University and industrial laboratories that study walking and two-handed work need a full-size electric humanoid robot they can program themselves. The same robot appears at trade fairs and open days, so it comes with a display stand that keeps it upright when it is switched off and still lets it move its limbs. It works indoors, dry, at 10 to 35 °C, among people. It carries its own computing, sensing and energy. In the laboratory it also hangs from an overhead tether with two hooks.

The maker is a robotics firm with machining, welding and electronics assembly. It can call on foundries, moulders, printing bureaus, sheet-metal shops, extruders, platers and the usual component dealers.

| Target | Value |
|---|---|
| Volume | 50 a year |
| Driven axes | 43, of which 12 in the hands |
| Height, sole to crown | 1,850 mm |
| Doorway to pass, upright on its stand | 2,100 mm high |
| Stand's area on the floor | at most 700 x 500 mm |
| Mass | 85 kg; 108.4 kg with the stand |
| Load | 5 kg in each hand, lifted at full stretch |
| Reach, shoulder to fingertip | at least 750 mm |
| Stepping up | the loaded robot on one leg, knee bent 90 degrees |
| Hand interface | ISO 9409-1-31.5-4-M5 |
| Supply | 48 V nominal, below 60 V DC everywhere |
| Running time | 3 hours of standing and light work |
| Emergency stop | ISO 13850, on the robot and from across the room |
| Cost to build | about €80,000 |

The designer's answer:

**1. What a step and a full stretch demand**

Robot and load weigh 95 kg at the brief's limit. On one leg with the knee at 90 degrees, the 400 mm thigh puts the knee 0.28 m off the line of weight: 95 x 9.81 x 0.28 = 261 N m. This sizes the legs.

The load sits 0.75 m from the shoulder: 5 x 9.81 x 0.75 = 37 N m. About 4.8 kg of arm at 0.37 m adds 17, so the shoulder needs 54 N m.

**2. Holding it up without hiding it**

A gantry over a 1,850 mm robot would hardly pass the doorway, and it would stand in the arms' way. One post under the pelvis, behind the legs, leaves arms and legs room to move. At full forward lean it bends under about 310 N m. A 70 x 70 x 3 tube has a section modulus of about 17,000 mm³, so it sees 18 MPa. The two 16 x 30 mm bars that join it to the pelvis see about 110 MPa at their screw holes, under half of S235's yield. Six M6 screws free the robot for walking.

**3. Thirty-one joints from five sizes**

Finished actuators at even €2,500 each would use up €77,500. I therefore buy frameless motors, gears and bearings, and build modules round them, in housings of 48, 62, 80, 96 and 128 mm diameter. Three driver boards serve them all. The bought hands bring the other 12 axes.

Arms, neck and waist get 100:1 strain wave gears, which are short and hollow. In the legs, 540 degrees/s through 100:1 would need 9,000 rpm, and the rotor's inertia would reach the foot 25 times as strongly as through 20:1. The legs get planetary gears of 20 to 25:1.

| Axis | Needs, N m | Motor x ratio | Joint rated / peak |
|---|---|---|---|
| Hip roll | 95 x 9.81 x 0.122 = 114, one-leg stance | 7 x 20 | 130 / 320 |
| Hip yaw | turning only | 2.4 x 25 | 55 / 160 |
| Hip pitch | 204, leaning on one leg (estimate) | 7 x 20 | 130 / 396 |
| Knee | 261 | 7 x 20 | 130 / 396 |
| Ankle pitch, roll | see 5 | two of 1.45 x 24 | 64 / 160, 54 / 134 |
| Waist yaw | turning only | 2.4 x 100 | 87 / 200 |
| Waist roll, pitch | up to 204 (estimate) | 2.4 x 100 | 140 / 300 |
| Shoulder, two axes | 54 | 1.1 x 100 | 52 / 80 |
| Arm twist, elbow | 27 | 0.44 x 100 | 31 / 48 |
| Forearm twist, wrist | 8 | 0.14 x 100 | 8.9 / 12 |
| Neck | 2 | 0.14 x 100 | 8.9 / 10 |

Crossed roller bearings at the outputs take the tilting loads. The hip yaw's bears 730 N m against the hip's 396, and the waist yaw's 1,000 against 300. Output screws drive by friction: eight M4 on the shoulder's 41 mm circle give 8 x 5,000 x 0.15 x 0.0205 = 123 N m.

**4. A knee motor that isn't at the knee**

On the knee axis, 3.1 kg of motor and gear would swing 400 mm below the hip. Placed 164 mm below it, they have a sixth of that inertia. A parallelogram with 54 mm arms carries the torque down. At both ends of travel its working arm shrinks to 27 mm, so the rod takes 396 / 0.027 = 14.7 kN. Its spherical bearings bear 81 kN. The crank also runs in a second bearing, so that the rod pulls between two supports.

**5. Two ankle motors that share the work**

One motor for each ankle axis would need the 160 N m class twice, down at the foot. Instead two 80 mm modules in the calf push two rods to the heel. Moving together they pitch the foot, and moving oppositely they roll it. Their joint 160 N m can shift the weight of 107 kg, to which robot and load come in the end, to 150 mm ahead of the ankle, close to the toe's edge.

**6. Folding the elbow and crossing the wrist's axes**

The elbow lies 28 mm forward of the arm's line, so the forearm folds to 170 degrees. At the wrist, the tilt module fills the centre, and a second module there would stick out sideways. The bend module sits 133 mm higher and drives by an 04C chain. At 12 N m on a 16.3 mm radius the chain pulls 740 N; it breaks at 4.1 kN.

**7. Frames and skin at 50 a year**

Frames are milled from 7075-T6, the head's from 6061-T6. Castings would need a pattern for each of some thirty shapes and would be weaker. Milling asks for open pockets and cutter radii, mostly 6.5 mm or more. Module housings are turned, because their bores must run true.

The 27 different skin pieces are sintered in PA12, generally with 2.5 mm walls. Moulds would have to pay for themselves on 50 to 200 pieces each. Sintering allows screw pillars and undercuts, and long shells lie aslant in the chamber.

**8. Energy, and taking it away**

Thirteen cells in series reach 54.6 V when full. The pack holds 48 x 19 = 912 Wh, or 304 W over three hours. A braking resistor of 2.2 ohm, switched in at 57 V, takes up to 57² / 2.2 = 1.5 kW from braking drives, for 1 s. Two contactors in series, each opened by its own channel of the mushroom button and of the radio stop, cut the drives but leave the computers on. Spring-applied brakes then hold waist, shoulders, arm twist and elbows. Fans draw air through the open chest, which a dry room allows.

**9. Cables past turning joints**

Arm and neck looms run through the hollow shafts and are tied on the axis, so they only twist there; the wrist's bending axis they cross in a flat loop. The XT60 plugs of legs and waist don't pass a 12 mm bore; those cables loop outside, tied behind their plugs. Power and CAN run from driver to driver along each limb.

**Making**

- Stand: laser-cut plates, sawn tube and bar, MIG-welded, powder-coated.
- Frames: milled, anodised with fits and threads masked.
- Housings, covers, shafts, pins: turned, then milled or drilled as needed.
- Knee crank: milled in 42CrMo4, bearing seat ground.
- Skin: sintered and painted. Visor: printed in resin. Soles: cut from sheet.
- Bought: motors, gears, bearings, brakes, hands, battery, computers, sensors.

**Assembly and service**

1. Build the modules on the bench.
2. Weld the stand; screw on the pelvis with its waist shelf.
3. Hang the hip units, then each leg, built up beforehand.
4. Build the waist, plugging in its feed before the cross closes, then the chest.
5. Add neck, head and arms joint by joint, threading the looms.
6. Prove the stop circuit, zero the joints, fit the shells last.

The battery comes out backward after the back cover and four screws. A module's board lifts off once its cover, the output magnet and the board's screws are out; to exchange it, the leads of motor and brake are unsoldered. Where a loom runs through the shaft, one of its plugs comes off first, so that it can be drawn out.

**Check**

- Volume: not shown. No process needs large tooling, but 31 x 50 = 1,550 joint modules a year take shop hours that must be worked out.
- Axes: met, 31 + 12 = 43.
- Height: met, 1,850 mm. Doorway: met, 1,858 mm on the stand.
- Stand's area: met, 700 x 500 mm. Tipping at full lean with the load is to be tested: 136 x 9.81 x 0.28 = 374 N m stand against 204. A plate of 620 x 410 mm would leave 130 x 9.81 x 0.23 = 293 N m, and a visitor's push of 60 N at shoulder height could topple it. The larger plate bears (374 - 204) / 1.54 = 110 N there, which a visitor can still exceed, so at fairs and open days four screws through its corners hold it to the floor.
- Mass: missed. Robot and stand come to about 126 kg, 16% over; the robot alone to about 97 kg, 14% over. The motors and gears that the torques call for account for much of it, and the stand's plate is 6 kg heavier than one of 620 x 410 mm. Would the buyer accept that?
- Load: met for lifting by the arms, 54 N m against a peak of 80; the bought hands' hold on 5 kg is to be tested. The shoulder's continuous 52 is just short, so long holds use its 85 N m brake. The waist likewise exceeds its rating at full lean, and its brake holds 290.
- Reach: met, 864 mm.
- Stepping up: met by static calculation even at the real 107 kg, 294 N m against 396 at the knee. The ankle bends only 35 degrees, so the trunk must lean forward to keep the weight over the foot. The 294 N m are over twice the knee's continuous 130, so the pose can't be held for long. Moving loads are to be tested.
- Hand interface: met. The hand bracket's flange has the standard's four M5 threads on 31.5 mm, its 20 mm pilot and its 5 mm hole for a locating pin. Plain holes alone would suit the bought hand, which has threads of its own, but no other tool. The hand hangs on three screws between the flange's threads; their heads are sunk, so that they clear the forearm at full tilt.
- Supply: met by the pack, 54.6 V at most. Whether the resistor keeps the drive rail below 60 V in the hardest braking is to be tested. One knee can return 396 x 9.4 = 3.7 kW before losses, more than the resistor takes, so the drivers let their braking fade out between 57.5 and 59 V.
- Running time: to be tested. Steady walking probably halves it.
- Stop: missed. Two channels are provided, and conformity is to be tested once the button has the standard's yellow background, but on the post a stop would drop a raised leg, perhaps on a visitor. The drivers must short the unbraked motors when power goes, and keep them shorted without a supply. Contacts that bear a leg motor's current and fit under its cover must be worked out; the sinking speed is to be tested.
- Among people: not shown. At 390 degrees/s the shoulder swings the fingertips at 6.8 x 0.864 = 5.9 m/s. Limits on speed and force, and guards where limbs pinch, must be worked out.
- Tether: met for hanging by calculation, missed for falls. Two M8 eyes, each good for 140 kg in a straight pull, share about 107 kg. A proof lift is to be done. A fall into the tether can more than double the pull, perhaps on one eye, so larger eyes and a shock absorber must be worked out.
- Heat at 35 °C: to be tested.
- Cost: not costed; the parts list must be priced against the €80,000 before release. Shared module sizes, in-house modules and mould-free shells serve it.

Legs, forearms, wrists and neck have no brakes, which saves mass there, but they sink when power goes. Off the post the robot may therefore work only on its tether, once that is fit for falls; whether this suits the buyer is still to be asked. Some joints can't use their full ranges together, and the controller limits them: the wrist tilts only 25 degrees at full bend. Gear and bearing ratings need checking against the makers' sheets before ordering.

The model that follows doesn't have the tether's larger eyes and shock absorber, the button's yellow background or the contacts that short the motors; these, the limits and guards for work among people, the pricing and the buyer's answers on mass and tether hold up its release.

design.py (build123d, millimetres) builds the pieces and their assembly, and ends with product, the parts list, where each made piece names the folder of its shop programs. Its other words: bodies: what moves as one, the first standing still; joins: how the copies of a body hold; joints: a tree, each at 0 in the pose drawn; loops: pins that close a linkage; couples: gears, screws, belts and cables; order: each copy with the way it comes from, and how far; show: about six seconds of the product at work; yearly: how many are made in a year; spec: the ratings, loads, sizes and flows of such a product; drives: what moves each axis; tools: tool points with their payload; harnesses: wires and cables with their ends, holds and runs, cut to length. Part 1 of 5:

FILE: design.py
"""Qinglong, a full-size electric humanoid with 43 driven axes, on its display stand. It faces -y; +x is its left."""

import math
from collections import defaultdict, namedtuple
from dataclasses import dataclass, replace
from functools import cache

from build123d import *


ADD, CUT, KEEP = Mode.ADD, Mode.SUBTRACT, Mode.INTERSECT

# ---------------------------------------------------------------- Skeleton
STAND_T = 8
ANKLE_Z, SHIN, THIGH = 80, 390, 400
HIP_X, HIP_Z = 122, ANKLE_Z + SHIN + THIGH
HIP_ROLL_RISE = 122  # hip roll axis above the hip pitch axis
WAIST_Z = 1155
SHOULDER_X, SHOULDER_RISE = 222, 383  # from the waist centre
NECK_RISE = 520  # neck pitch axis, from the waist centre
UPPER_ARM, ARM_SEAM, ELBOW_OFFSET = 300, 133, 28  # the elbow lies forward, so that the forearm can fold up
FOREARM, FOREARM_SEAM, HAND_DROP = 300, 102, 55
POSE_BACK, POSE_OUT, POSE_TWIST, POSE_ELBOW, POSE_PALM, POSE_CURL, POSE_THUMB = 9, 19, 39, 26, 0, 15, 45

# ---------------------------------------------------------------- Skin
WALL, SEAM, PRINT_TILT = 2.5, 0.6, Rot(40, 0, 0)
LIP = 1.2  # a sloping wall ends in a land of this height, not in a feather edge
# Faceted rows: z, inner x, outer x, front y, rear y, front facet from x, to x, depth of the front bevels, of the rear bevels.
THIGH_ROWS = [(-380, -59, 29, -62, 42, -36, 6, 30, 20), (-332, -60, 31, -68, 52, -38, 8, 30, 24), (-286, -61, 36, -72, 62, -39, 10, 28, 28), (-225, -64, 42, -76, 72, -40, 12, 24, 30),
              (-160, -69, 43, -79, 75, -41, 14, 22, 30), (-104, -74, 45, -79, 75, -42, 16, 28, 32), (-72, -79, 47, -78, 74, -43, 18, 32, 38), (-35, -82, 48, -76, 72, -44, 20, 34, 42),
              (0, -81, 48, -72, 71, -44, 20, 32, 42), (30, -74, 48, -70, 70, -44, 20, 28, 36), (58, -59, 48, -70, 70, -44, 20, 24, 28)]
SHIN_ROWS = [(-396, -39, 39, -30, 44, -17, 17, 16, 14), (-368, -39, 39, -36, 44, -17, 17, 20, 14), (-325, -35, 35, -35, 44, -15, 15, 22, 14), (-280, -36, 34, -37, 44, -16, 15, 22, 14),
             (-235, -47, 39, -46, 48, -23, 18, 25, 16), (-190, -63, 47, -56, 55, -34, 22, 24, 18), (-145, -68, 52, -59, 57, -37, 23, 24, 18), (-99, -66, 52, -59, 57, -37, 23, 22, 17),
             (-54, -63, 45, -57, 52, -35, 16, 24, 15), (0, -62, 35, -54, 44, -34, 6, 24, 12), (36, -61, 32, -50, 44, -35, 5, 22, 12)]
SHOULDER_ROWS = [(0.2 - ARM_SEAM, -43, 43, -52, 40, -20, 20, 22, 18), (-95, -46, 46, -57, 42, -25, 25, 20, 18), (-55, -45, 45, -60, 42, -27, 27, 18, 18), (-20, -39, 39, -60, 42, -25, 25, 16, 16),
                 (5, -34, 34, -60, 42, -20, 20, 14, 14), (20, -26, 26, -57, 42, -13, 13, 10, 10), (31, -12, 12, -51, 42, -5, 5, 5, 5)]
ARM_ROWS = [(-263, -37, 39, -24, 36, -16, 16, 10, 18), (-225, -39, 40, -28, 38, -17, 17, 12, 18), (-195, -40, 41, -35, 39, -18, 18, 15, 18), (-165, -42, 42, -44, 39, -19, 19, 19, 18), (-135, -43, 43, -50, 40, -20, 20, 22, 18)]
FOREARM_ROWS = [(-152, -42, 42, -30, 30, -22, 22, 10, 10), (-110, -42, 42, -33.5, 33.5, -22, 22, 13.5, 13.5), (-30, -42, 42, -33, 33, -22, 22, 13, 13), (0, -42, 42, -29, 29, -22, 22, 9, 9)]
# Chest rows, from the waist centre: z, half width of the centre panel, its y, half width, y of the front corner, of the rear corner, half width of the back, its y.
CHEST_ROWS = [(48, 70, -66, 148, -40, 44, 110, 60), (74, 66, -88, 160, -48, 52, 116, 92), (91, 60, -102, 167, -52, 58, 122, 128), (124, 76, -104, 168, -54, 60, 126, 138), (277, 85, -106, 168, -58, 60, 126, 138),
              (357, 77, -104, 167, -56, 58, 120, 124), (413, 83, -72, 167, -48, 50, 104, 84), (438, 84, -50, 166, -40, 42, 96, 58)]
FLANK_ROWS = [(48, 70, -70, 151, -43, 44, 110, 60), (74, 66, -92, 164, -52, 52, 116, 92), (91, 60, -107, 170, -57, 58, 122, 128), (124, 76, -111, 173, -60, 60, 126, 138), (277, 85, -114, 180, -62, 60, 126, 138),
              (306, 82, -112, 181, -61, 59, 124, 133), (330, 80, -107, 170, -59, 59, 122, 128)]
FLANK_EDGE = [(88, 40), (190, 40), (190, 326), (157, 326), (92, 268), (82, 132), (68, 96), (88, 74)]  # the raised flank, from the front
YOKE_SEAM = [(-170, 387), (-80, 359), (80, 359), (170, 387)]  # across the top of the chest, from the front
CHEST_ARCH = [(-150, 40), (150, 40), (150, 49), (87, 76), (-87, 76), (-150, 49)]
BACK_LIP = [(150, 46), (150, 50), (124, 68), (114, 81), (92, 92.5), (87, 96.5), (35, 96.5), (23, 127.5)]  # from below: squares off the edge of the back cover's sloping underside
# Oval rows: z, half width, front y, rear y, fullness (2 is an ellipse).
HEAD_ROWS = [(-8, 50, -64, 56, 2.5), (8, 58, -76, 62, 2.5), (40, 69, -85, 72, 2.6), (80, 77, -90, 80, 2.6), (115, 78, -90, 82, 2.6), (140, 72, -83, 76, 2.5), (160, 58, -68, 62, 2.3),
             (174, 38, -46, 40, 2.1), (181, 18, -24, 18, 2), (183, 6, -9, 3, 2)]
COLLAR_ROWS = [(439.4, 100, -49, 56, 2.6), (446, 84, -45, 52, 2.4), (456, 63, -41, 46, 2.2), (470, 50, -39, 41, 2.1), (492, 45, -38, 38, 2.1)]
NECK_RING_ROWS = [(492, 46, -39, 39, 2.1), (498, 47, -40, 40, 2.1), (506, 45, -39, 39, 2.1)]
SHOE_ROWS = [(-68, 57, -165, 86, 2.9), (-56, 57, -164, 86, 2.9), (-44, 53, -148, 84, 2.8), (-34, 47, -112, 81, 2.7), (-26, 42, -76, 76, 2.7), (-18, 38, -52, 70, 2.7)]
SHOE_SEAMS = (-106, -66)
SHOE_LIP = [(41.5, -48, 38), (41.5, 0)]  # from above: squares off the instep's edge
KNEE_PAD = [(-25, -56, 14), (-1, -56, 14), (23, 10, 20), (10, 38, 10), (-38, 38, 10), (-51, 10, 20)]


# ---------------------------------------------------------------- Sketches and features
def polar(radius, angle):
    return radius * math.cos(math.radians(angle)), radius * math.sin(math.radians(angle))


def circle_of(count, diameter, start=None):
    """Points on a bolt circle; the first lies half a pitch off the x axis unless start is given."""
    return tuple(polar(diameter / 2, (180 / count if start is None else start) + k * 360 / count) for k in range(count))


def grid(us, vs):
    return tuple((u, v) for u in us for v in vs)


def both(*values):
    return tuple(s * v for v in values for s in (1, -1))


def disc(diameter, *centres):
    with BuildSketch() as sketch:
        with Locations(*(centres or [(0, 0)])):
            Circle(diameter / 2)
    return sketch.sketch


def outline(corners):
    """A polygon through (u, v) or (u, v, corner radius)."""
    with BuildSketch() as sketch:
        with BuildLine():
            Polyline(*[c[:2] for c in corners], close=True)
        make_face()
        for u, v, radius in [c for c in corners if len(c) == 3 and c[2]]:
            fillet(sketch.vertices().sort_by_distance((u, v, 0))[0], radius)
    return sketch.sketch


def symmetric(half):
    """An outline from its right half, bottom to top."""
    return outline([*half, *[(-c[0], *c[1:]) for c in half[::-1] if c[0]]])


def rect(u0, u1, v0, v1, radius=0):
    return outline([(u0, v0, radius), (u1, v0, radius), (u1, v1, radius), (u0, v1, radius)])


def wrapped(*discs):
    """The outline of a band laid anticlockwise round discs (u, v, radius); radius 0 is a corner."""
    normals = []
    for (u0, v0, r0), (u1, v1, r1) in zip(discs, discs[1:] + discs[:1]):
        normals.append(math.degrees(math.atan2(v1 - v0, u1 - u0) - math.acos((r0 - r1) / math.hypot(u1 - u0, v1 - v0))))
    on = lambda c, angle: Vector(c[:2]) + Vector(polar(c[2], angle))
    with BuildSketch() as sketch:
        with BuildLine():
            for k, c in enumerate(discs):
                a, b = normals[k - 1], normals[k]
                if c[2]:
                    ThreePointArc(on(c, a), on(c, a + (b - a) % 360 / 2), on(c, b))
                Line(on(c, b), on(discs[(k + 1) % len(discs)], b))
        make_face()
    return sketch.sketch


def blended(*sketches, radius=12):
    """Outlines joined into one, with a cutter's radius in its inside corners."""
    with BuildSketch() as sketch:
        for part in sketches:
            add(part)
        edges = sketch.face().outer_wire().order_edges()
        sense = sum(a.position_at(t).cross(a.position_at(t + 0.25)).Z for a in edges for t in (0, 0.25, 0.5, 0.75))
        hollow = [a @ 1 for a, b in zip(edges, [*edges[1:], edges[0]]) if (a % 1).cross(b % 0).Z * math.copysign(1, sense) < -0.01]
        fillet([sketch.vertices().sort_by_distance(p)[0] for p in hollow], radius)
    return sketch.sketch


def along(plane, sketch, start, end, mode=ADD):
    """Extrudes a sketch between two heights over a plane."""
    extrude(plane.offset(start).location * sketch, amount=end - start, dir=plane.z_dir, mode=mode)


def along_x(sketch, x0, x1, mode=ADD):
    """The sketch lies in (y, z)."""
    along(Plane.YZ, sketch, x0, x1, mode)


def along_y(sketch, y0, y1, mode=ADD):
    """The sketch lies in (x, z)."""
    along(Plane.XZ, sketch, -y0, -y1, mode)


def along_z(sketch, z0, z1, mode=ADD):
    along(Plane.XY, sketch, z0, z1, mode)


def turned(profile, plane=Plane.XY, mode=ADD):
    """Revolves (radius, height) about the plane's normal."""
    revolve(plane.location * Plane.XZ.location * outline(profile), Axis(plane.origin, plane.z_dir), mode=mode)


def seat(plane, diameter, depth, through=0, beyond=0):
    """A bore with a lead-in, sunk along the plane's normal, and a smaller hole past its shoulder."""
    r = diameter / 2
    turned([(0, 0), (r + LEAD_IN, 0), (r, LEAD_IN), (r, depth), (0, depth)], plane, CUT)
    if through:
        along(plane, disc(through), depth, depth + beyond, CUT)


def aslant(part):
    """A long shell, as it lies across the printer's chamber."""
    with BuildPart() as laid:
        add(part.transform_shape(Matrix(PRINT_TILT.wrapped.Transformation())))
    return laid.part


def other_hand(part):
    """The right limb's piece, from the left one's."""
    with BuildPart() as mirrored:
        mirror(part, Plane.XZ)
    return mirrored.part


# ---------------------------------------------------------------- Lofted skins
def even(rows, count):
    """Rows at even steps, on curves that pass through the given ones and never overshoot them."""
    steps = [math.hypot(b[0] - a[0], max(abs(v - u) for u, v in zip(a[1:4], b[1:4]))) for a, b in zip(rows, rows[1:])]
    rates = [[(v - u) / h for u, v in zip(a, b)] for a, b, h in zip(rows, rows[1:], steps)]
    slopes = [rates[0], *([2 * p * q / (p + q) if p * q > 0 else 0 for p, q in zip(a, b)] for a, b in zip(rates, rates[1:])), rates[-1]]
    out = []
    for i in range(count):
        s, k = i * sum(steps) / (count - 1), 0
        while k < len(steps) - 1 and s > steps[k]:
            s, k = s - steps[k], k + 1
        t, h = s / steps[k], steps[k]
        out.append([(1 + 2 * t) * (1 - t) ** 2 * a + t * (1 - t) ** 2 * h * p + t * t * (3 - 2 * t) * b + t * t * (t - 1) * h * q for a, b, p, q in zip(rows[k], rows[k + 1], slopes[k], slopes[k + 1])])
    return out


def inset(corners, wall):
    """An anticlockwise polygon with each side moved in by wall."""
    points, out = [Vector(c) for c in corners], []
    for a, b, c in zip(points[-1:] + points, points, points[1:] + points[:1]):
        m, n = (Vector(0, 0, 1).cross(side).normalized() for side in (b - a, c - b))
        out.append(b + (m + n) * (wall / (1 + m.dot(n))))
    return out


def faceted(rows, wall=0.0, soft=0.2):
    """A limb's skin: a flat front, bevels and sides, with the share soft of each side blended into its corners. With wall, the room inside, open at both ends."""
    rows, sections = even(rows, 16), []
    rows[0][0] -= 0.5 * bool(wall)
    rows[-1][0] += 0.5 * bool(wall)
    for z, x0, x1, y0, y1, f0, f1, front, rear in rows:
        p = inset([(f0, y0, z), (f1, y0, z), (x1, y0 + front, z), (x1, y1 - rear, z), (f1, y1, z), (f0, y1, z), (x0, y1 - rear, z), (x0, y0 + front, z)], wall)
        share = [soft * s for s in (0.5, 1, 0.5, 1)] * 2
        edges = []
        for k in range(8):
            a, b, c = p[k - 2], p[k - 1], p[k]
            edges += [Edge.make_line(a + (b - a) * share[k - 2], b + (a - b) * share[k - 2]), Edge.make_bezier(b + (a - b) * share[k - 2], b, b + (c - b) * share[k - 1])]
        sections.append(Wire(edges))
    return Solid.make_loft(sections)


def oval(rows, wall=0.0, closed=False):
    """A rounded skin through level superellipses. With wall, the room inside: open below, and above unless closed."""
    rows, sections = even(rows, 18), []
    for k, (z, half, y0, y1, power) in enumerate(rows):
        a, b = rows[max(k - 1, 0)], rows[min(k + 1, len(rows) - 1)]
        lean = math.atan2(b[2] - a[2], b[0] - a[0])
        crown = closed and lean > 0
        side = wall * (math.cos(lean) if crown else 1)
        z -= wall * math.sin(lean) * crown + 0.3 * bool(wall) * ((k == 0) - (k == len(rows) - 1 and not closed))
        front = side if crown else wall / math.cos(lean)
        half, y0, y1 = half - side, y0 + front, y1 - side
        points = []
        for u, v in circle_of(28, 2, 77):
            reach = (abs(u) ** power + abs(v) ** power) ** (-1 / power)
            points.append(Vector(half * u * reach, (y0 + y1) / 2 + (y1 - y0) / 2 * v * reach, z))
        sections.append(Wire([Edge.make_spline(points, periodic=True, parameters=list(range(29)))]))
    return Solid.make_loft(sections)


def creased(rows, wall=0.0):
    """The chest's skin, with a crease at each row and corner. With wall, the room inside, open below."""
    sections = []
    for k, (z, panel, front, half, y0, y1, back, rear) in enumerate(rows):
        z -= wall * (k == len(rows) - 1) + 0.3 * bool(wall) * (k == 0)
        corners = [(-panel, front), (panel, front), (half, y0), (half, y1), (back, rear), (-back, rear), (-half, y1), (-half, y0)]
        sections.append(Wire.make_polygon(inset([(x, y, z) for x, y in corners], wall)))
    return Solid.make_loft(sections, ruled=True)


# ---------------------------------------------------------------- Screwed joints
LEAD_IN, REAMER_LEAD = 0.5, 0.6
PITCH = {2: 0.4, 2.5: 0.45, 3: 0.5, 4: 0.7, 5: 0.8, 6: 1.0, 8: 1.25}
CLEARANCE = {2: 2.4, 2.5: 2.9, 3: 3.4, 4: 4.5, 5: 5.5, 6: 6.6}  # ISO 273, medium
COARSE_M3 = 3.6  # ISO 273, coarse: in the large sintered shells, whose screws lie far apart
COUNTERBORE = {2.5: 5.2, 3: 6.5, 4: 7.5, 5: 9.5, 6: 11}
REACH = {2: 3, 2.5: 4, 3: 5, 4: 6, 5: 8, 6: 9}  # least length of thread in the work
LENGTHS = (5, 6, 8, 10, 12, 16, 20, 25, 30, 35, 40, 45, 50, 55, 60, 65, 70, 75)


def x_face(x, way=1):
    """A face across x, with (y, z) on it; way is the side that screws come from."""
    return Plane.YZ.offset(x), way


def y_face(y, way=1):
    """A face across y, with (x, z) on it."""
    return Plane.XZ.offset(-y), -way


def z_face(z, way=1):
    return Plane.XY.offset(z), way


@dataclass(frozen=True, eq=False)
class Bolts:
    """Socket screws through a joint face; grip is the material under their heads, reach a length of thread other than the usual, and hole a wider clearance hole."""

    face: tuple
    points: tuple
    size: float
    grip: float
    reach: float = 0
    hole: float = 0

    @property
    def planes(self):
        plane, way = self.face
        return [Plane(plane.from_local_coords(p), plane.x_dir, plane.z_dir * way) for p in self.points]

    @property
    def length(self):
        return next(n for n in LENGTHS if n >= self.grip + (self.reach or REACH[self.size]))

    @property
    def depth(self):
        return math.ceil(self.length - self.grip + 3.5 * PITCH[self.size])

    def cylinders(self, diameter, start, end, mode):
        plane, way = self.face
        along(plane, disc(diameter, *self.points), way * start, way * end, mode)

    def drill(self, through=0):
        """Clearance holes, counterbored where the piece is thicker than the grip."""
        self.cylinders(self.hole or CLEARANCE[self.size], 0, self.grip, CUT)
        if through > self.grip:
            self.cylinders(COUNTERBORE[self.size], self.grip, through, CUT)

    def tap(self, depth=0):
        self.cylinders(self.size, 0, -(depth or self.depth), CUT)

    def threads(self, depth=0):
        return [thread(False, self.size, p.origin, p.origin - p.z_dir * (depth or self.depth)) for p in self.planes]


class Dowels(Bolts):
    """ISO 8734 m6 pins in reamed H7 holes across a joint face; grip is their length on each side of it."""

    slide = property(lambda d: round(d.size + 0.03, 2))

    def ream(self, through=0):
        """The blind holes that the pins are pressed into, or the holes through the piece that they locate, in which they slide."""
        self.cylinders(self.slide if through else self.size, 0, through or -self.grip - REAMER_LEAD, CUT)


def thread(male, size, start, end, pitch=0):
    return {"male": male, "d": size, "pitch": pitch or PITCH[size], "from": listed(start), "to": listed(end)}


def listed(vector):
    return [round(v, 5) + 0.0 for v in vector]


def bosses(within, *patterns, diameter=10, reach=110):
    """Counterbored pillars from the frame out to a shell's wall."""
    for bolts in patterns:
        with BuildPart() as pillars:
            bolts.cylinders(diameter, 0, reach, ADD)
            add(within, mode=KEEP)
        add(pillars.part)
        bolts.drill(reach)


# ---------------------------------------------------------------- Joint modules: output face at z = 0, body toward +z
@dataclass(frozen=True)
class Core:
    """What modules of one class share: shaft bearings, cable bore, encoders and driver board."""

    name: str
    bearing: str
    bore: float
    board_d: float
    board_screws: tuple
    socket_angles: tuple  # bus in, bus out
    socket_r: float
    window: tuple  # opening for a plug: across and radial
    side_entry: bool
    lead_r: float  # the motor's pads lie on +x
    lead_turn: float  # its leads pass the housing's wall so many degrees away, and lie in a service loop under the board
    lead_hole: float
    cover: float
    flats: float  # across the shaft's end, which drives the reducer's input
    pole_pairs: int  # of the motor's encoder ring
    magnet_brim: float  # the output magnet's upper ring, which reaches over the edge of its sensor
    bridge: tuple = ()  # where a boss of the cover cools the transistors through a pad
    brake_lead: tuple = ()

    board_eye = property(lambda c: c.bore + 3.6)
    magnet_seat = property(lambda c: c.bore + 2)
    output_ring = property(lambda c: c.bore + 5.4)
    track_r = property(lambda c: (BEARINGS[c.bearing][0] + POLE_TRACK) / 2)
    lead_pads = property(lambda c: {"Small": (4.1, 1.2), "Medium": (5.8, 1.4), "Large": (9, 2.6)}[c.name])  # pitch, hole


BEARINGS = {"6801": (12, 21, 5), "6802": (15, 24, 5), "6804": (20, 32, 7), "6005": (25, 47, 12), "NJ1004": (20, 42, 12)}
SMALL = Core("Small", "6801", 6, 38, circle_of(2, 32, 140), (90, 270), 11.5, (16, 7), False, 15, 275, 5.5, 8.5, 11, 16, 16)
MEDIUM = Core("Medium", "6802", 8, 50, circle_of(2, 44, 140), (90, 270), 16, (24.5, 8), False, 22, 250, 4.5, 8.5, 13.5, 18, 18.5, (12.5, 19, -8.5, 8.5), (-13, 0))
LARGE = Core("Large", "6804", 12, 84, circle_of(3, 76, 60), (135, 225), 27, (32, 16), True, 33, 210, 12, 14, 18, 24, 25, (19, 30, -18, 18), (-21.5, 0))
BOARD_T, BOARD_GAP, LEAD_GROOVE, COVER_T, SPIGOT, TUBE_WALL, GLUE = 1.6, 4, 5, 1.2, 2, 1.2, 0.04
END_FLOAT, LIP_SQUEEZE = 0.3, 0.3  # the rear bearing locates the shaft, and the front one floats
STATOR_GAP = 0.6  # the stator is bonded against the housing's ledge; this gap to the reducer takes the 0.3 by which its length varies either way
FLAT_PLAY = 0.08  # across the shaft's flats in the reducer's input, whose width varies by 0.06
POLE_TRACK = 3  # width of the poles on the motor's encoder ring
MAGNET_Z, SET_SCREW = (2, 3, 4.2, 7), (2, 3)  # the output magnet's two rings and its hub, over the board's underside; the hub's screw
BRANCHES = {MEDIUM: (19.5, SMALL), LARGE: (29.5, MEDIUM)}  # a fused socket on -x feeds the next smaller class: its radius, and that class
PLUG_PINS = {SMALL: ("PH", 2), MEDIUM: ("XH", 3)}  # JST series, and the contacts that share each pole: 4 and 9 A; the large class has XT60 plugs
DATA_SOCKET = (33, 13)  # on the large driver the CAN pair has its own plug: radius, and offset from the power plug
CAN_SOCKETS = 20  # such a socket has the number of its power socket, plus this
FET_H, GAP_PAD = 1, 1.2
Brake = namedtuple("Brake", "name d length torque grams")  # through the gearing each holds at least 1.3 times its joint's load with the payload, and slips before the gear's peak
MEDIUM_BRAKE, SHOULDER_BRAKE, LARGE_BRAKE = Brake("Medium", 33, 9, 0.4, 39), Brake("Shoulder", 38, 12, 0.85, 70), Brake("Large", 56, 12, 2.9, 150)
YAW_BRAKE = LARGE_BRAKE._replace(name="Waist yaw", torque=2)  # the same frame, with weaker springs for the smaller gear
BRAKES = (MEDIUM_BRAKE, SHOULDER_BRAKE, LARGE_BRAKE, YAW_BRAKE)
# High-torque strain wave gear sets at 100:1: size, the cup's diameter, and the N m that they bear in the mean and as a repeated peak. They are 26.5, 28.5, 32.5 and 41.5 long.
# Their rings, 60, 70, 85 and 110 across, are one with the slim cases, which have no mounting flange outside them.
Cup = namedtuple("Cup", "size d mean peak")


@dataclass(frozen=True)
class Module:
    name: str
    core: Core
    d: float
    nose_d: float  # the reducer's pilot, which holds the crossed roller bearing
    nose: float
    flange: float
    out_d: float
    pilot_d: float
    stator_d: float
    rotor_d: float
    stator: float
    mount: tuple  # count, screw, bolt circle
    out: tuple
    tie: float
    ratio: float  # negative: strain wave
    rated: float  # N m without end
    peak: float
    speed: float  # degrees a second
    brake: Brake
    grams: tuple  # reducer, stator, rotor
    leads: tuple  # the motor's wire, and its amps at rated torque
    motor: float  # N m without end
    heavy_race: tuple = ()  # an output bearing that lies in the flange instead of the nose; in a strain wave gear, on a sleeve round the cup
    cup: Cup = None  # the driver's current limit keeps the joint below its peak
    gear_d: float = 0  # a reducer that is larger than its motor's housing
    fitted_dowel: float = 0  # g6 diamond pins in reamed holes: the pilot centres the link, and they only clock it
    relief: tuple = ()  # a groove that lightens the housing's back wall from the motor's side: inner radius, depth
    narrow_lead_hole: float = 0  # where the brake leaves no room for that of its class
    like: "Module" = None  # the module whose housing, shaft and motor it shares

    z_motor = property(lambda m: m.nose + m.flange)
    z_gear = property(lambda m: m.z_motor + SPIGOT - BEARINGS[m.core.bearing][2] - 1)
    race = property(lambda m: m.heavy_race or (m.out_d / 2, 6, 2))  # the crossed rollers: pitch radius, height, half their diagonal
    sleeved = property(lambda m: bool(m.heavy_race and m.cup))
    z_disc = property(lambda m: max(REACH[m.out[1]] + m.out[1], 0 if m.sleeved else m.race[1] + m.race[2]) + 0.5)
    z_input = property(lambda m: max(m.z_disc + 1, m.z_gear - m.shaft_d))
    z_stator = property(lambda m: m.z_motor + SPIGOT + STATOR_GAP)
    z_wall = property(lambda m: m.z_motor + m.stator + 5)
    z_back = property(lambda m: m.z_wall + BEARINGS[m.core.bearing][2] + 1)
    z_gap = property(lambda m: m.z_back + (m.brake.length if m.brake else 0))
    z_board = property(lambda m: m.z_gap + BOARD_GAP)
    z_end = property(lambda m: m.z_board + m.core.cover)
    shaft_d = property(lambda m: BEARINGS[m.core.bearing][0])
    tube_d = property(lambda m: m.core.bore + 2 * TUBE_WALL)
    cap_d = property(lambda m: min(m.d, 108))
    ledge_r = property(lambda m: m.stator_d / 2 - 0.7)
    cover_room = property(lambda m: max(m.core.board_d / 2 + 0.3, min(m.cap_d / 2 - 4, m.stator_d / 2 - 1.5)))
    back_r = property(lambda m: m.d / 2 - 0.8 * (m.name == "Leg"))
    brake_room = property(lambda m: m.brake.d / 2 if m.brake else {SMALL: 11, MEDIUM: 16.5, LARGE: 25}[m.core])
    lead_hole = property(lambda m: m.narrow_lead_hole or m.core.lead_hole)
    gear_r = property(lambda m: (m.gear_d or m.d) / 2)
    ring_r = property(lambda m: m.gear_r + 1)
    hub_r = property(lambda m: m.out_d / 2 + 1)
    dowel_d = property(lambda m: m.fitted_dowel or m.out[1] - 1)
    ties = property(lambda m: Bolts(z_face(m.z_motor), circle_of(4, (m.d + m.stator_d) / 2, 0), m.tie, (m.z_end if m.cap_d == m.d else m.z_board + 4) - m.z_motor, m.tie + 1))
    board_bolts = property(lambda m: Bolts(z_face(m.z_board), m.core.board_screws, 2.5 if m.core is LARGE else 2, BOARD_T))


# The strain wave gears are of the high-torque series, and their speeds are the greased wave generator's limits: 8,500, 7,200 and 6,500 rpm in wrist, elbow and shoulder.
# By friction alone (0.15, at 5 kN an M4 and 11 kN an M6) the outputs' screws carry 72, 123, 510 and 330 N m in elbow, shoulder, waist and waist yaw.
WRIST = Module("Wrist", SMALL, 48, 35, 6, 13, 28, 10, 38, 22, 11, (4, 2.5, 42), (4, 3, 20), 2, -100, 8.9, 12, 510, None, (130, 45, 14), ("AWG26", 2), 0.14)
ELBOW = Module("Elbow", MEDIUM, 62, 54, 22, 19, 42, 14, 50, 29, 14, (8, 3, 63), (6, 4, 32), 2.5, -100, 31, 48, 430, MEDIUM_BRAKE, (500, 95, 30), ("AWG22", 5.2), 0.44,
               cup=Cup(17, 43, 51, 70), gear_d=70, fitted_dowel=4)
SHOULDER = Module("Shoulder", MEDIUM, 80, 60, 8, 35, 50, 14, 69, 35, 18, (6, 4, 71), (8, 4, 41), 3, -100, 52, 80, 390, SHOULDER_BRAKE, (750, 270, 65), ("AWG20", 8.6), 1.1,
                  cup=Cup(20, 51, 64, 107), fitted_dowel=4, relief=(25.5, 16))
ANKLE = replace(SHOULDER, name="Ankle", flange=20, rotor_d=40, stator=22, ratio=24, rated=32, peak=80, speed=400, brake=None, grams=(450, 330, 80), leads=("AWG22", 5), motor=1.45, cup=None, relief=())
WAIST = Module("Waist", LARGE, 96, 88, 11, 52, 76, 20, 85, 50, 26, (12, 5, 100), (10, 6, 62), 3, -100, 140, 300, 180, LARGE_BRAKE, (2200, 520, 190), ("AWG16", 10), 2.4,
               cup=Cup(32, 81, 281, 433), gear_d=112, fitted_dowel=5, relief=(28, 5), narrow_lead_hole=8.2)
WAIST_TURN = replace(WAIST, name="Waist yaw", nose_d=72, flange=43, out_d=60, mount=(8, 5, 85), out=(8, 6, 50), rated=87, peak=200, grams=(1200, 520, 190), leads=("AWG16", 6.2),
                     brake=YAW_BRAKE, heavy_race=(40, 29, 4), cup=Cup(25, 63.5, 140, 204), gear_d=0, fitted_dowel=6, like=WAIST)
HIP_YAW = Module("Hip yaw", LARGE, 96, 72, 11, 36, 60, 20, 85, 50, 26, (8, 5, 85), (6, 6, 42), 3, 25, 55, 160, 540, None, (1250, 520, 190), ("AWG16", 13), 2.4, heavy_race=(33, 19, 5))
LEG = Module("Leg", LARGE, 128, 100, 44, 12, 86, 30, 115, 52, 33, (12, 5, 114), (10, 6, 70), 3, 20, 130, 396, 540, None, (1750, 1060, 330), ("AWG12", 24), 7, relief=(45, 8.5))
MODULES = (WRIST, ELBOW, SHOULDER, ANKLE, WAIST, WAIST_TURN, HIP_YAW, LEG)
SLEEVE_R, SLEEVE_Z, SLEEVE_GAP = 38, 7, 0.6  # the waist yaw output's sleeve: its radius inside the case's screws, where it starts to flare, and its room round the cup
DIAMOND_RELIEF = ((0.3, -1), (1.1, -1), (1.1, 1), (0.3, 1), (0.8, 0))  # what is ground off each side of a diamond pin, in its radii
FLUTE = (9, 1.5, 34)  # on the leg's housing: diameter, depth, length
DISC_ROTOR, AIR_GAP, ROTOR_COLLAR = 7.6, 0.7, 5  # the leg's axial-flux motor
DISC_STATOR = (LEG.stator - DISC_ROTOR) / 2 - AIR_GAP


@dataclass(frozen=True, eq=False)
class Station:
    """A module's place in a link: the middle of its output face, the way its body lies, its dowel's side, and how far the case is clocked."""

    module: Module
    at: tuple
    body_way: tuple
    dowel_way: tuple
    out_grip: float
    clock: float = 0

    plane = property(lambda s: Plane(s.at, s.dowel_way, s.body_way))

    @property
    def case_bolts(self):
        count, size, circle = self.module.mount
        return Bolts((self.plane.offset(self.module.nose), -1), circle_of(count, circle, 180 / count + self.clock), size, 8 if self.module is LEG else {2.5: 2, 3: 3, 4: 3, 5: 4}[size])

    @property
    def out_bolts(self):
        count, size, circle = self.module.out
        return Bolts((self.plane, -1), circle_of(count, circle), size, self.out_grip)

    def cut_mount(self, thick=0):
        """The H7 pilot bore and the bolt circle of the link that carries the case."""
        thick = thick or self.module.nose - 1
        along(self.plane, disc(self.module.nose_d), self.module.nose - thick, self.module.nose, CUT)
        self.case_bolts.drill(thick)

    def cut_hub(self, thick=0):
        """The H7 pilot bore, the dowels' holes and the bolt circle of the link that the output carries."""
        thick = thick or self.out_grip
        along(self.plane, disc(self.module.pilot_d), -thick, 0, CUT)
        along(self.plane, disc(self.module.fitted_dowel or self.module.dowel_d + 0.2, *circle_of(2, self.module.out[2], 0)), -thick, 0, CUT)
        self.out_bolts.drill(thick)


def ring(inner_d, outer_d, z0, z1, mode=ADD):
    turned([(inner_d / 2, z0), (outer_d / 2, z0), (outer_d / 2, z1), (inner_d / 2, z1)], mode=mode)


def reducer_holes(m):
    """The tapped holes of a reducer's case and output, each with its depth."""
    station = Station(m, (0, 0, 0), (0, 0, 1), (1, 0, 0), 0)
    return (station.case_bolts, station.case_bolts.depth), (m.ties, min(m.ties.depth, m.flange - 1)), (station.out_bolts, m.z_disc - 0.5)


def raceway(m, play=0.0):
    """The vee of the crossed roller bearing, from the output's side."""
    r, z, half = m.race
    flare = [(m.out_d / 2 + play, SLEEVE_Z - play), (SLEEVE_R + play, SLEEVE_Z + SLEEVE_R - m.out_d / 2 - play)] if m.sleeved else []
    shoulder = [((SLEEVE_R if m.sleeved else m.out_d / 2) + play, z - half - 1 - 4 * play), (r + play, z - half - 1 - 4 * play)] if m.heavy_race else []
    end = [(r + play, z + half + 1 + 4 * play)] if m.sleeved else []
    return [*flare, *shoulder, (r + play, z - half - play), (r + half + play, z), (r + play, z + half + play), *end]


def thrust_race(m, play=0.0):
    """The vee of the bearing that holds a reducer's input along the axis."""
    r, z = m.shaft_d / 2 + 1.2 + play, m.z_gear - 1
    return [(r, z - 0.6), (r + 0.6, z), (r, z + 0.6), (r, m.z_gear)]


def make_reducer_case(m):
    """Rigid gear ring, with the outer races of the output's and the input's bearings, and the seat of the front shaft bearing."""
    race, seat_r, spigot_r, nose_r = m.out_d / 2 + 0.05, BEARINGS[m.core.bearing][1] / 2, m.stator_d / 2 - 0.02, m.nose_d / 2 - 0.02
    thrust = thrust_race(m, 0.05)
    room = [(m.cup.d / 2 + 0.05, m.z_gear), (m.cup.d / 2 + 0.05, m.z_disc - 1.2), (race, m.z_disc - 1.2)] if m.cup else [(m.race[0] + 0.05, m.z_gear)]
    if m.sleeved:  # the gear ring begins behind the sleeve
        room = [room[0], (m.cup.d / 2 + 0.05, raceway(m, 0.05)[-1][1])]
    with BuildPart() as case:
        turned([(race + 2, 0.5), (nose_r - LEAD_IN, 0.5), (nose_r, 1), (nose_r, m.nose), (m.gear_r, m.nose), (m.gear_r, m.z_motor), (spigot_r, m.z_motor),
                (spigot_r, m.z_motor + SPIGOT - LEAD_IN), (spigot_r - LEAD_IN, m.z_motor + SPIGOT), (seat_r, m.z_motor + SPIGOT), (seat_r, m.z_gear + 1 - END_FLOAT),
                (seat_r - 1.5, m.z_gear + 1 - END_FLOAT), (seat_r - 1.5, m.z_gear), *thrust[::-1], (thrust[0][0], m.z_gear - 2), (seat_r + 1, m.z_gear - 2), (seat_r + 1, m.z_gear),
                *room, *raceway(m, 0.05)[::-1], (race, 3), (race + 2, 3)])
        if m is HIP_YAW:  # the seam between bearing and gear ring, and a ring of pockets
            ring(m.d - 1.6, m.d, m.z_disc, m.z_disc + 1.2, CUT)
            along_z(disc(7, *circle_of(16, m.d + 1)), m.z_motor - 15, m.z_motor - 4, CUT)
        for bolts, depth in reducer_holes(m)[:2]:
            bolts.tap(depth)
    return case.part


def make_reducer_output(m):
    """Output flange and cable tube, with the flexible cup or the planet carrier. The tube's end is stepped for the magnet's hub."""
    r, bore, tube, pilot = m.out_d / 2, m.core.bore / 2, m.tube_d / 2, m.pilot_d / 2 - 0.02
    end, step = m.core.magnet_seat / 2 - 0.01, m.z_board + MAGNET_Z[0]
    back = [(m.race[0], m.z_disc)]
    if m.sleeved:
        room, floor = m.cup.d / 2 + SLEEVE_GAP, m.z_disc - 2 * SLEEVE_GAP
        back = [(room, raceway(m)[-1][1]), (room, floor), (r, floor), (r, m.z_disc)]
    with BuildPart() as output:
        turned([(bore + 0.6, -SPIGOT), (pilot - LEAD_IN, -SPIGOT), (pilot, LEAD_IN - SPIGOT), (pilot, 0), (r, 0), *raceway(m), *back,
                (tube, m.z_disc), (tube, step), (end, step), (end, m.z_end - 0.9), (end - 0.2, m.z_end - 0.6), (bore + 0.6, m.z_end - 0.6), (bore, m.z_end - 1.6), (bore, 0)])
        if m.ratio < 0:
            cup = m.cup.d if m.cup else m.out_d
            ring(m.tube_d, cup, m.z_disc - 0.6, m.z_disc)
            ring(cup - 1.2, cup, m.z_disc, m.z_gear - 0.5)
        else:
            sun = m.shaft_d / 2 + 4.3
            along_z(disc(r - sun - 0.3, *circle_of(3, r + sun)), m.z_disc, m.z_gear - 2.5)
        pin, proud = m.dowel_d / 2 - 0.005, m.fitted_dowel + SPIGOT
        for u, v in circle_of(2, m.out[2], 0):
            turned([(0, -proud), (pin - 0.3, -proud), (pin, LEAD_IN - proud), (pin, 0), (0, 0)], Plane((u, v, 0)))
            if m.fitted_dowel:  # relieved toward the axis and away from it, down to two lands
                for side in (1, -1):
                    along_z(Pos(u, v) * outline([(side * a * pin, b * pin) for a, b in DIAMOND_RELIEF]), -proud, 0, CUT)
        bolts, depth = reducer_holes(m)[2]
        bolts.tap(depth)
    return output.part


def make_reducer_input(m):
    """Wave generator or sun. Its H7 bore has two flats, and slides on and off the shaft's end by hand, with anti-fretting paste."""
    bore, thrust, dish = m.shaft_d / 2, thrust_race(m), BEARINGS[m.core.bearing][1] / 2 + 1.5
    r, z0 = ((m.cup.d if m.cup else m.out_d) / 2 - 0.8, m.z_input) if m.ratio < 0 else (bore + 4, m.z_disc + 1)
    rim = [(r, m.z_gear - 0.5), (dish, m.z_gear - 0.5), (dish, m.z_gear - 2.5)] if m.ratio < 0 else [(r, m.z_gear - 2.5)]
    with BuildPart() as gear:
        turned([(0, z0), (r, z0), *rim, (thrust[0][0], m.z_gear - 2.5), *thrust, (0, m.z_gear)])
        with BuildSketch(Plane.XY.offset(z0)):
            Circle(bore)
            Rectangle(m.core.flats, 2 * m.shaft_d, mode=KEEP)
        extrude(amount=m.z_gear - z0, mode=CUT)
    return gear.part


def make_seal(m):
    with BuildPart() as seal:
        r = m.out_d / 2
        turned([(r + 0.6, 0.7), (r + 2.05, 0.7), (r + 2.05, 3), (r + 1.3, 3), (r + 1.3, 1.5), (r + 0.4, 2.6), (r - LIP_SQUEEZE, 2.3)])
    return seal.part


def housing_profile(m):
    """The rear bearing's outer ring is bonded into a G7 seat, against its shoulder, so that the thin bearing keeps its clearance."""
    r, bore, seat_r = m.d / 2, m.stator_d / 2, BEARINGS[m.core.bearing][1] / 2 + 0.012
    room, ledge = m.brake_room, m.z_stator + m.stator
    back = [(r, m.z_wall - 4), (m.back_r, m.z_wall - 4), (m.back_r, m.z_board)] if m is LEG else [(r, m.z_board - LEAD_IN), (r - LEAD_IN, m.z_board)]
    return [(bore + LEAD_IN, m.z_motor), (r - LEAD_IN, m.z_motor), (r, m.z_motor + LEAD_IN), *back, (room, m.z_board),
            (room, m.z_back), (seat_r - 1.5, m.z_back), (seat_r - 1.5, m.z_back - 1), (seat_r, m.z_back - 1), (seat_r, m.z_wall + LEAD_IN), (seat_r + LEAD_IN, m.z_wall),
            (m.ledge_r, m.z_wall), (m.ledge_r, ledge), (bore, ledge), (bore, m.z_motor + LEAD_IN)]


def board_pocket(core):
    """The room under a driver board, which leaves a lug under each of its screws."""
    with BuildSketch() as sketch:
        Circle(core.board_d / 2 + 0.3)
        for u, v in core.board_screws:
            add(wrapped((u, v, 2.6), (1.4 * u, 1.4 * v, 2.6)), mode=CUT)
        fillet([p for p in sketch.vertices() if math.hypot(p.X, p.Y) > core.board_d / 2 and abs(p.Y) > 0.1], 2.2)
    return sketch.sketch


def make_housing(m, relieved=True):
    with BuildPart() as housing:
        turned(housing_profile(m))
        along_z(board_pocket(m.core), m.z_gap, m.z_board, CUT)
        m.ties.cylinders(CLEARANCE[m.tie], 0, m.z_board - m.z_motor, CUT)
        m.board_bolts.tap()
        along_z(disc(m.lead_hole, polar(m.core.lead_r, m.core.lead_turn)), m.z_wall, m.z_gap, CUT)
        if m.core is LARGE:
            ring(53, 70, m.z_gap - LEAD_GROOVE, m.z_gap, CUT)
        if m.relief and relieved:
            ring(2 * m.relief[0], 2 * m.ledge_r, m.z_wall, m.z_wall + m.relief[1], CUT)
        if m is LEG:  # six flutes along the barrel
            along_z(disc(FLUTE[0], *circle_of(6, m.d + FLUTE[0] - 2 * FLUTE[1], 45)), m.z_motor, m.z_motor + FLUTE[2], CUT)
    return housing.part


def cover_profile(m):
    """As turned; where there is a cooling boss, the room is then milled deeper round it."""
    r, cap, room, eye, top = m.d / 2, m.cap_d / 2, m.cover_room, m.core.bore / 2 + 2.5, m.core.cover
    rim = [(r, top - LEAD_IN), (r - LEAD_IN, top)] if cap == r else [(r, 3.5), (r - LEAD_IN, 4), (cap, 4), (cap, top - 3), (cap - 3, top)]
    ceiling = BOARD_T + FET_H + GAP_PAD if m.core.bridge else top - COVER_T
    return [(room, 0), (r - LEAD_IN, 0), (r, LEAD_IN), *rim, (eye + 0.6, top), (eye, top - 0.6), (eye, ceiling), (room, ceiling)]


def make_cover(m):
    """The large covers are notched from the rim, so that fingers reach each plug."""
    core, (across, radial) = m.core, m.core.window
    with BuildPart() as cover:
        turned(cover_profile(m))
        along_z(disc(CLEARANCE[m.tie], *m.ties.points), 0, core.cover, CUT)
        if core.bridge:
            with BuildSketch() as room:
                Circle(m.cover_room)
                add(rect(*core.bridge, 3), mode=CUT)
            extrude(room.sketch, amount=core.cover - COVER_T, mode=CUT)
        for angle, side in zip(core.socket_angles, (-1, 1)):
            if core.side_entry:
                along_z(Rot(0, 0, angle) * rect(core.socket_r + 2, m.d, 3 * side - across / 2, 3 * side + across / 2, 3.5), 0, core.cover, CUT)
            else:
                along_z(Rot(0, 0, angle) * rect(core.socket_r - radial / 2, core.socket_r + radial / 2, -across / 2, across / 2, 1.6), core.cover - COVER_T, core.cover, CUT)
        if core is MEDIUM or m is LEG:
            radius, (across, radial) = BRANCHES[core][0], BRANCHES[core][1].window
            along_z(rect(-radius - radial / 2 - 4 * (m is LEG), radial / 2 - radius, -across / 2, across / 2, 3.2 if m is LEG else 1.6), core.cover - COVER_T, core.cover, CUT)
    return cover.part


def make_gap_pad(core):
    with BuildPart() as pad:
        along_z(rect(*core.bridge, 3), BOARD_T + FET_H, BOARD_T + FET_H + GAP_PAD)
    return pad.part


def shaft_profile(m):
    """The bearing seats are k5, and the end in the reducer's input is g6. The leg's rotor is clamped between a short collar and the rear bearing."""
    r, tip, bore, z0, z1 = m.shaft_d / 2 + 0.005, m.shaft_d / 2 - 0.01, m.tube_d / 2 + 0.3, m.z_input, m.z_gap + 2
    a = m.z_motor + SPIGOT
    land, b = (m.shaft_d / 2 + 1.75, m.z_stator + ROTOR_COLLAR) if m is LEG else (m.shaft_d / 2 + 1.25, m.z_wall)
    return [(bore, z0), (tip - 0.3, z0), (tip, z0 + 0.5), (tip, m.z_gear + 0.5), (r, m.z_gear + 1), (r, a), (land, a), (land, b), (r, b), (r, z1 - 0.3), (r - 0.3, z1), (bore, z1)]


def make_shaft(m):
    with BuildPart() as shaft:
        turned(shaft_profile(m))
        for side in (1, -1):
            along_z(rect(side * (m.core.flats - FLAT_PLAY) / 2, side * m.shaft_d, -m.shaft_d, m.shaft_d), m.z_input, m.z_gear + 0.5, CUT)
    return shaft.part


def make_stator(m):
    """A potted, wound stator with twelve slots; in the leg, two discs on a spacer ring, with one set of leads."""
    with BuildPart() as stator:
        ring(m.rotor_d + 1, m.stator_d - GLUE, 0, m.stator)
        with BuildSketch():
            with PolarLocations(m.rotor_d / 2, 12, 15):
                Rectangle((m.stator_d - m.rotor_d) * 0.7, 1.2)
        extrude(amount=m.stator, mode=CUT)
        if m is LEG:
            ring(m.rotor_d, m.stator_d - 5, DISC_STATOR, m.stator - DISC_STATOR, CUT)
    return stator.part


def make_rotor(m):
    """A magnet ring; in the leg, a disc of sector magnets between two stators. Its hub's nose bears on the rear bearing, whose shoulder is turned with the stator's: that sets both air gaps."""
    with BuildPart() as rotor:
        if m is LEG:
            ring(m.shaft_d + 0.01 + GLUE, m.shaft_d + 3.5, ROTOR_COLLAR, m.z_wall - m.z_stator)
            ring(m.shaft_d + 3.5, 32, ROTOR_COLLAR, m.stator)
            ring(32, m.stator_d - 7, DISC_STATOR + AIR_GAP, DISC_STATOR + AIR_GAP + DISC_ROTOR)
        else:
            ring(m.shaft_d + 2.5 + GLUE, m.rotor_d, 0.5, m.stator)
    return rotor.part


def make_inner_ring(name):
    bore, outside, width = BEARINGS[name]
    with BuildPart() as race:
        ring(bore, bore + 0.32 * (outside - bore), 0, width)
    return race.part


def make_outer_ring(name):
    bore, outside, width = BEARINGS[name]
    with BuildPart() as race:
        ring(bore + 0.32 * (outside - bore) + 0.1, outside, 0, width)
        chamfer(race.edges().filter_by(GeomType.CIRCLE).sort_by(SortBy.RADIUS)[-2:], 0.3)
    return race.part


def make_brake(m):
    """Coil, springs, armature and back plate of a power-off friction brake."""
    with BuildPart() as brake:
        ring(m.shaft_d + 5, m.brake.d - GLUE, 0, m.brake.length - 1)
        ring(m.shaft_d + 5, m.brake.d - 4, 1.3, 3.2, CUT)
    return brake.part


def make_brake_disc(m):
    with BuildPart() as hub:
        ring(m.shaft_d + 0.05, m.shaft_d + 4, 0.5, m.brake.length - 2)
        ring(m.shaft_d + 4, m.brake.d - 5, 1.5, 3)
    return hub.part


def make_motor_encoder(core):
    """Under the board's four linear Hall sensors. The field of its fine poles dies out within 3 mm, short of the output's sensor."""
    shaft = BEARINGS[core.bearing][0]
    with BuildPart() as magnet:
        ring(shaft + 0.05, shaft + 2 * POLE_TRACK, 0.4, 2.5)
    return magnet.part


def magnet_screw(core):
    """The tip and the head of the set screw in the output magnet's hub, from the board's underside."""
    return [Vector(core.magnet_seat / 2 - 0.01 + reach, 0, sum(MAGNET_Z[2:]) / 2) for reach in (0, SET_SCREW[1])]


def make_output_encoder(core):
    """Over the board, beside its own sensor. With its hub's set screw loosened it lifts off, and frees board, brake and reducer."""
    tip, head = magnet_screw(core)
    with BuildPart() as magnet:
        ring(core.magnet_seat, core.output_ring, *MAGNET_Z[:2])
        ring(core.magnet_seat, core.magnet_brim, *MAGNET_Z[1:3])
        ring(core.magnet_seat, core.magnet_seat + 2 * SET_SCREW[1], *MAGNET_Z[2:])
        along_x(disc(SET_SCREW[0], (0, tip.Z)), 0, head.X + 1, CUT)
    return magnet.part


def make_set_screw():
    """ISO 4026, stainless, so that it leaves the magnet's field alone."""
    size, length = SET_SCREW
    with BuildPart() as screw:
        turned([(0, -length), (size / 2 - 0.25, -length), (size / 2, 0.25 - length), (size / 2, 0), (0, 0)])
        with BuildSketch():
            RegularPolygon(0.45, 6, major_radius=False)
        extrude(amount=-1.2, mode=CUT)
    return screw.part


def make_driver(core):
    with BuildPart() as board:
        ring(core.board_eye, core.board_d, 0, BOARD_T)
        along_z(disc(2.7 if core is LARGE else 2.2, *core.board_screws), 0, BOARD_T, CUT)
        along_z(disc(core.lead_pads[1], *grid([core.lead_r], (0, *both(core.lead_pads[0])))), 0, BOARD_T, CUT)
    return board.part


def make_screw(size, length):
    """ISO 4762."""
    head, key = {2: (3.8, 1.5), 2.5: (4.5, 2), 3: (5.5, 2.5), 4: (7, 3), 5: (8.5, 4), 6: (10, 5)}[size]
    with BuildPart() as screw:
        turned([(0, -length), (size / 2, -length), (size / 2, 0), (head / 2, 0), (head / 2, size), (0, size)])
        with BuildSketch(Plane.XY.offset(size)):
            RegularPolygon(key / 2, 6, major_radius=False)
        extrude(amount=-0.55 * size, mode=CUT)
    return screw.part


# ---------------------------------------------------------------- Stand and pelvis
X, Y, Z = Vector(1, 0, 0), Vector(0, 1, 0), Vector(0, 0, 1)
PLATE_W, PLATE_FRONT, PLATE_REAR, PLATE_BEVEL = 700, -280, 220, 0.5
POST, POST_WALL, POST_CAP, CRADLE = 70, 3, 8, 12
UPRIGHT, UPRIGHT_X = (16, 30, 116), 27  # two bars on the post's cap, behind the pelvis
ROLL_Y = 68  # output face of the hip roll module
PELVIS_Z, PELVIS_R, PELVIS_REAR = HIP_Z + HIP_ROLL_RISE, 66, ROLL_Y + LEG.nose
PELVIS_FRONT, POST_Y = PELVIS_REAR - 20, PELVIS_REAR - 10
POST_LENGTH = PELVIS_Z - PELVIS_R - POST_CAP - STAND_T
YAW_DROP = 93  # output face of the waist yaw module, under the waist centre
SHELF_TOP = WAIST_Z - YAW_DROP - 1 - PELVIS_Z
HIP_ROLL = Station(LEG, (0, ROLL_Y, 0), Y, X, 11, 90)
WAIST_YAW = Station(WAIST_TURN, (0, 0, -YAW_DROP), -Z, X, 7, 135)
POST_BOLTS = Bolts(y_face(PELVIS_REAR), grid(both(UPRIGHT_X), (-56, 20, 40)), 6, UPRIGHT[1], 15)
SHELF_BOLTS = Bolts(y_face(PELVIS_FRONT), grid((-28, 0, 28), (5, 55)), 6, 11)

def make_stand_plate():
    with BuildPart() as plate:
        along_z(rect(-PLATE_W / 2, PLATE_W / 2, PLATE_FRONT, PLATE_REAR, 15), 0, STAND_T)
        chamfer(plate.edges().group_by(Axis.Z)[-1], PLATE_BEVEL)
        along_z(disc(12, (0, POST_Y)), 0, STAND_T, CUT)  # vents the post
        along_z(disc(12, *grid(both(PLATE_W / 2 - 25), (PLATE_FRONT + 25, PLATE_REAR - 25))), 0, STAND_T, CUT)  # for screws into the floor, at fairs and open days
    return plate.part


def make_post():
    with BuildPart() as post:
        along_z(rect(-POST / 2, POST / 2, -POST / 2, POST / 2, 2 * POST_WALL), 0, POST_LENGTH)
        inner = POST / 2 - POST_WALL
        along_z(rect(-inner, inner, -inner, inner, POST_WALL), 0, POST_LENGTH, CUT)
    return post.part


def make_post_cap():
    with BuildPart() as cap:
        along_z(rect(-42, 42, -42, 48, 5), 0, POST_CAP)
    return cap.part


def make_post_upright():
    """The pelvis is set down on the cap, and screwed back against this bar."""
    width, depth, height = UPRIGHT
    with BuildPart() as bar:
        along_z(rect(-width / 2, width / 2, -depth / 2, depth / 2), 0, height)
        along_y(disc(CLEARANCE[6], *[(0, z + PELVIS_R) for x, z in POST_BOLTS.points if x > 0]), -depth / 2, depth / 2, CUT)
    return bar.part


def make_pelvis():
    with BuildPart() as pelvis:
        along_y(wrapped((-HIP_X, 0, PELVIS_R), (HIP_X, 0, PELVIS_R)), PELVIS_FRONT, PELVIS_REAR)
        along_y(rect(-46, 46, -46, -12, 9), PELVIS_FRONT, PELVIS_REAR, CUT)  # cable way
        for x in both(HIP_X):
            replace(HIP_ROLL, at=(x, ROLL_Y, 0)).cut_mount(PELVIS_REAR - PELVIS_FRONT)
        SHELF_BOLTS.drill(PELVIS_REAR - PELVIS_FRONT)
        POST_BOLTS.tap(PELVIS_REAR - PELVIS_FRONT)
    return pelvis.part


def cradle_room(m, front=24):
    """Cut from a bracket, it leaves a stiffening cradle round the back of the module, whose walls end at front."""
    with BuildSketch() as room:
        Circle(m.d / 2 + 0.5)
        add(rect(-60, 60, -60, front))
    return room.sketch


def make_waist_shelf():
    """Carries the waist yaw module in front of the pelvis."""
    with BuildPart() as shelf:
        along_z(wrapped((0, 0, WAIST_TURN.ring_r), (44, PELVIS_FRONT, 0), (-44, PELVIS_FRONT, 0)), -5, SHELF_TOP)
        along_z(rect(-60, 60, -60, 68), -5, SHELF_TOP - 10 - CRADLE, CUT)
        along_z(cradle_room(WAIST_TURN), -5, SHELF_TOP - 10, CUT)
        replace(WAIST_YAW, at=(0, 0, SHELF_TOP + 1)).cut_mount()
        SHELF_BOLTS.tap()
    return shelf.part


# ---------------------------------------------------------------- Hip and thigh (left; x is outward from the leg's centre line)
YAW_RISE = 70  # output face of the hip yaw module, over the hip pitch axis
HIP_TURN = Station(HIP_YAW, (0, 0, YAW_RISE), Z, Y, 4, 90)
HIP_CRADLE_WALL, HIP_CRADLE_Y = 5, (-24, 52)  # the cradle's walls run past the hip yaw axis, and carry the leg's pitching moment to the front screws
HIP_PITCH = Station(LEG, (-16, 0, 0), X, -Y, 11, 30)
KNEE_DROP, KNEE_ARM, KNEE_LEAN = 164, 54, 30  # the knee's parallelogram: crank centre, crank length, and its lean at a straight knee
KNEE_DRIVE = Station(LEG, (-6, 0, -KNEE_DROP), X, (0, *polar(1, 270 + KNEE_LEAN)), 5, 210)
LEVER = polar(KNEE_ARM, 90 + KNEE_LEAN)
BARREL_X, BARREL_RIM, BARREL_R = (-32, 28), 9, 65
BAND_SEAMS, BAND_HOLES = ([(way * math.sqrt((BARREL_R - 1.4) ** 2 - z ** 2), z) for way, z in grid((1, -1), heights)] for heights in ((24, -35), (12, -23)))  # their floors
BAND_SEAM_X, BAND_SEAM_W, BAND_HOLE_X = (-21, 17), 2, -17
THIGH_IN, THIGH_SPLIT, THIGH_OUT, THIGH_T, THIGH_NECK, THIGH_WEB = -54, -16, 24, 8, 18, 4
DOWEL, THIGH_DOWELS = (8, 24), ((14, -86), (0, -297))  # pressed into the outer half, they keep the knee's bores in line
DOWEL_SLIDE, DOWEL_SLOT = 8.03, (0.5, 14)  # the inner half slides onto them: a reamed hole for the upper one, and for the lower one a slot, with its room each way and its depth
KNEE_SEAT = 41.96  # 42 P7, for the NJ1004 outer rings
KNEE_R, TONGUE_X, ROD_X = 27, (-39, 9), (-31.5, -18.5)
THIGH_BOLTS = Bolts(x_face(THIGH_SPLIT, -1), (*grid((-28, 0, 28), [-86]), *grid([0], (-246, -280, -314))), 6, 11)
THIGH_SHELL_BOLTS = {way: (Bolts(x_face(THIGH_IN, -1), ((way * 14, -62), (way * 17, -262)), 3, 3), Bolts(x_face(THIGH_OUT), ((way * 17, -262),), 3, 3)) for way in (-1, 1)}
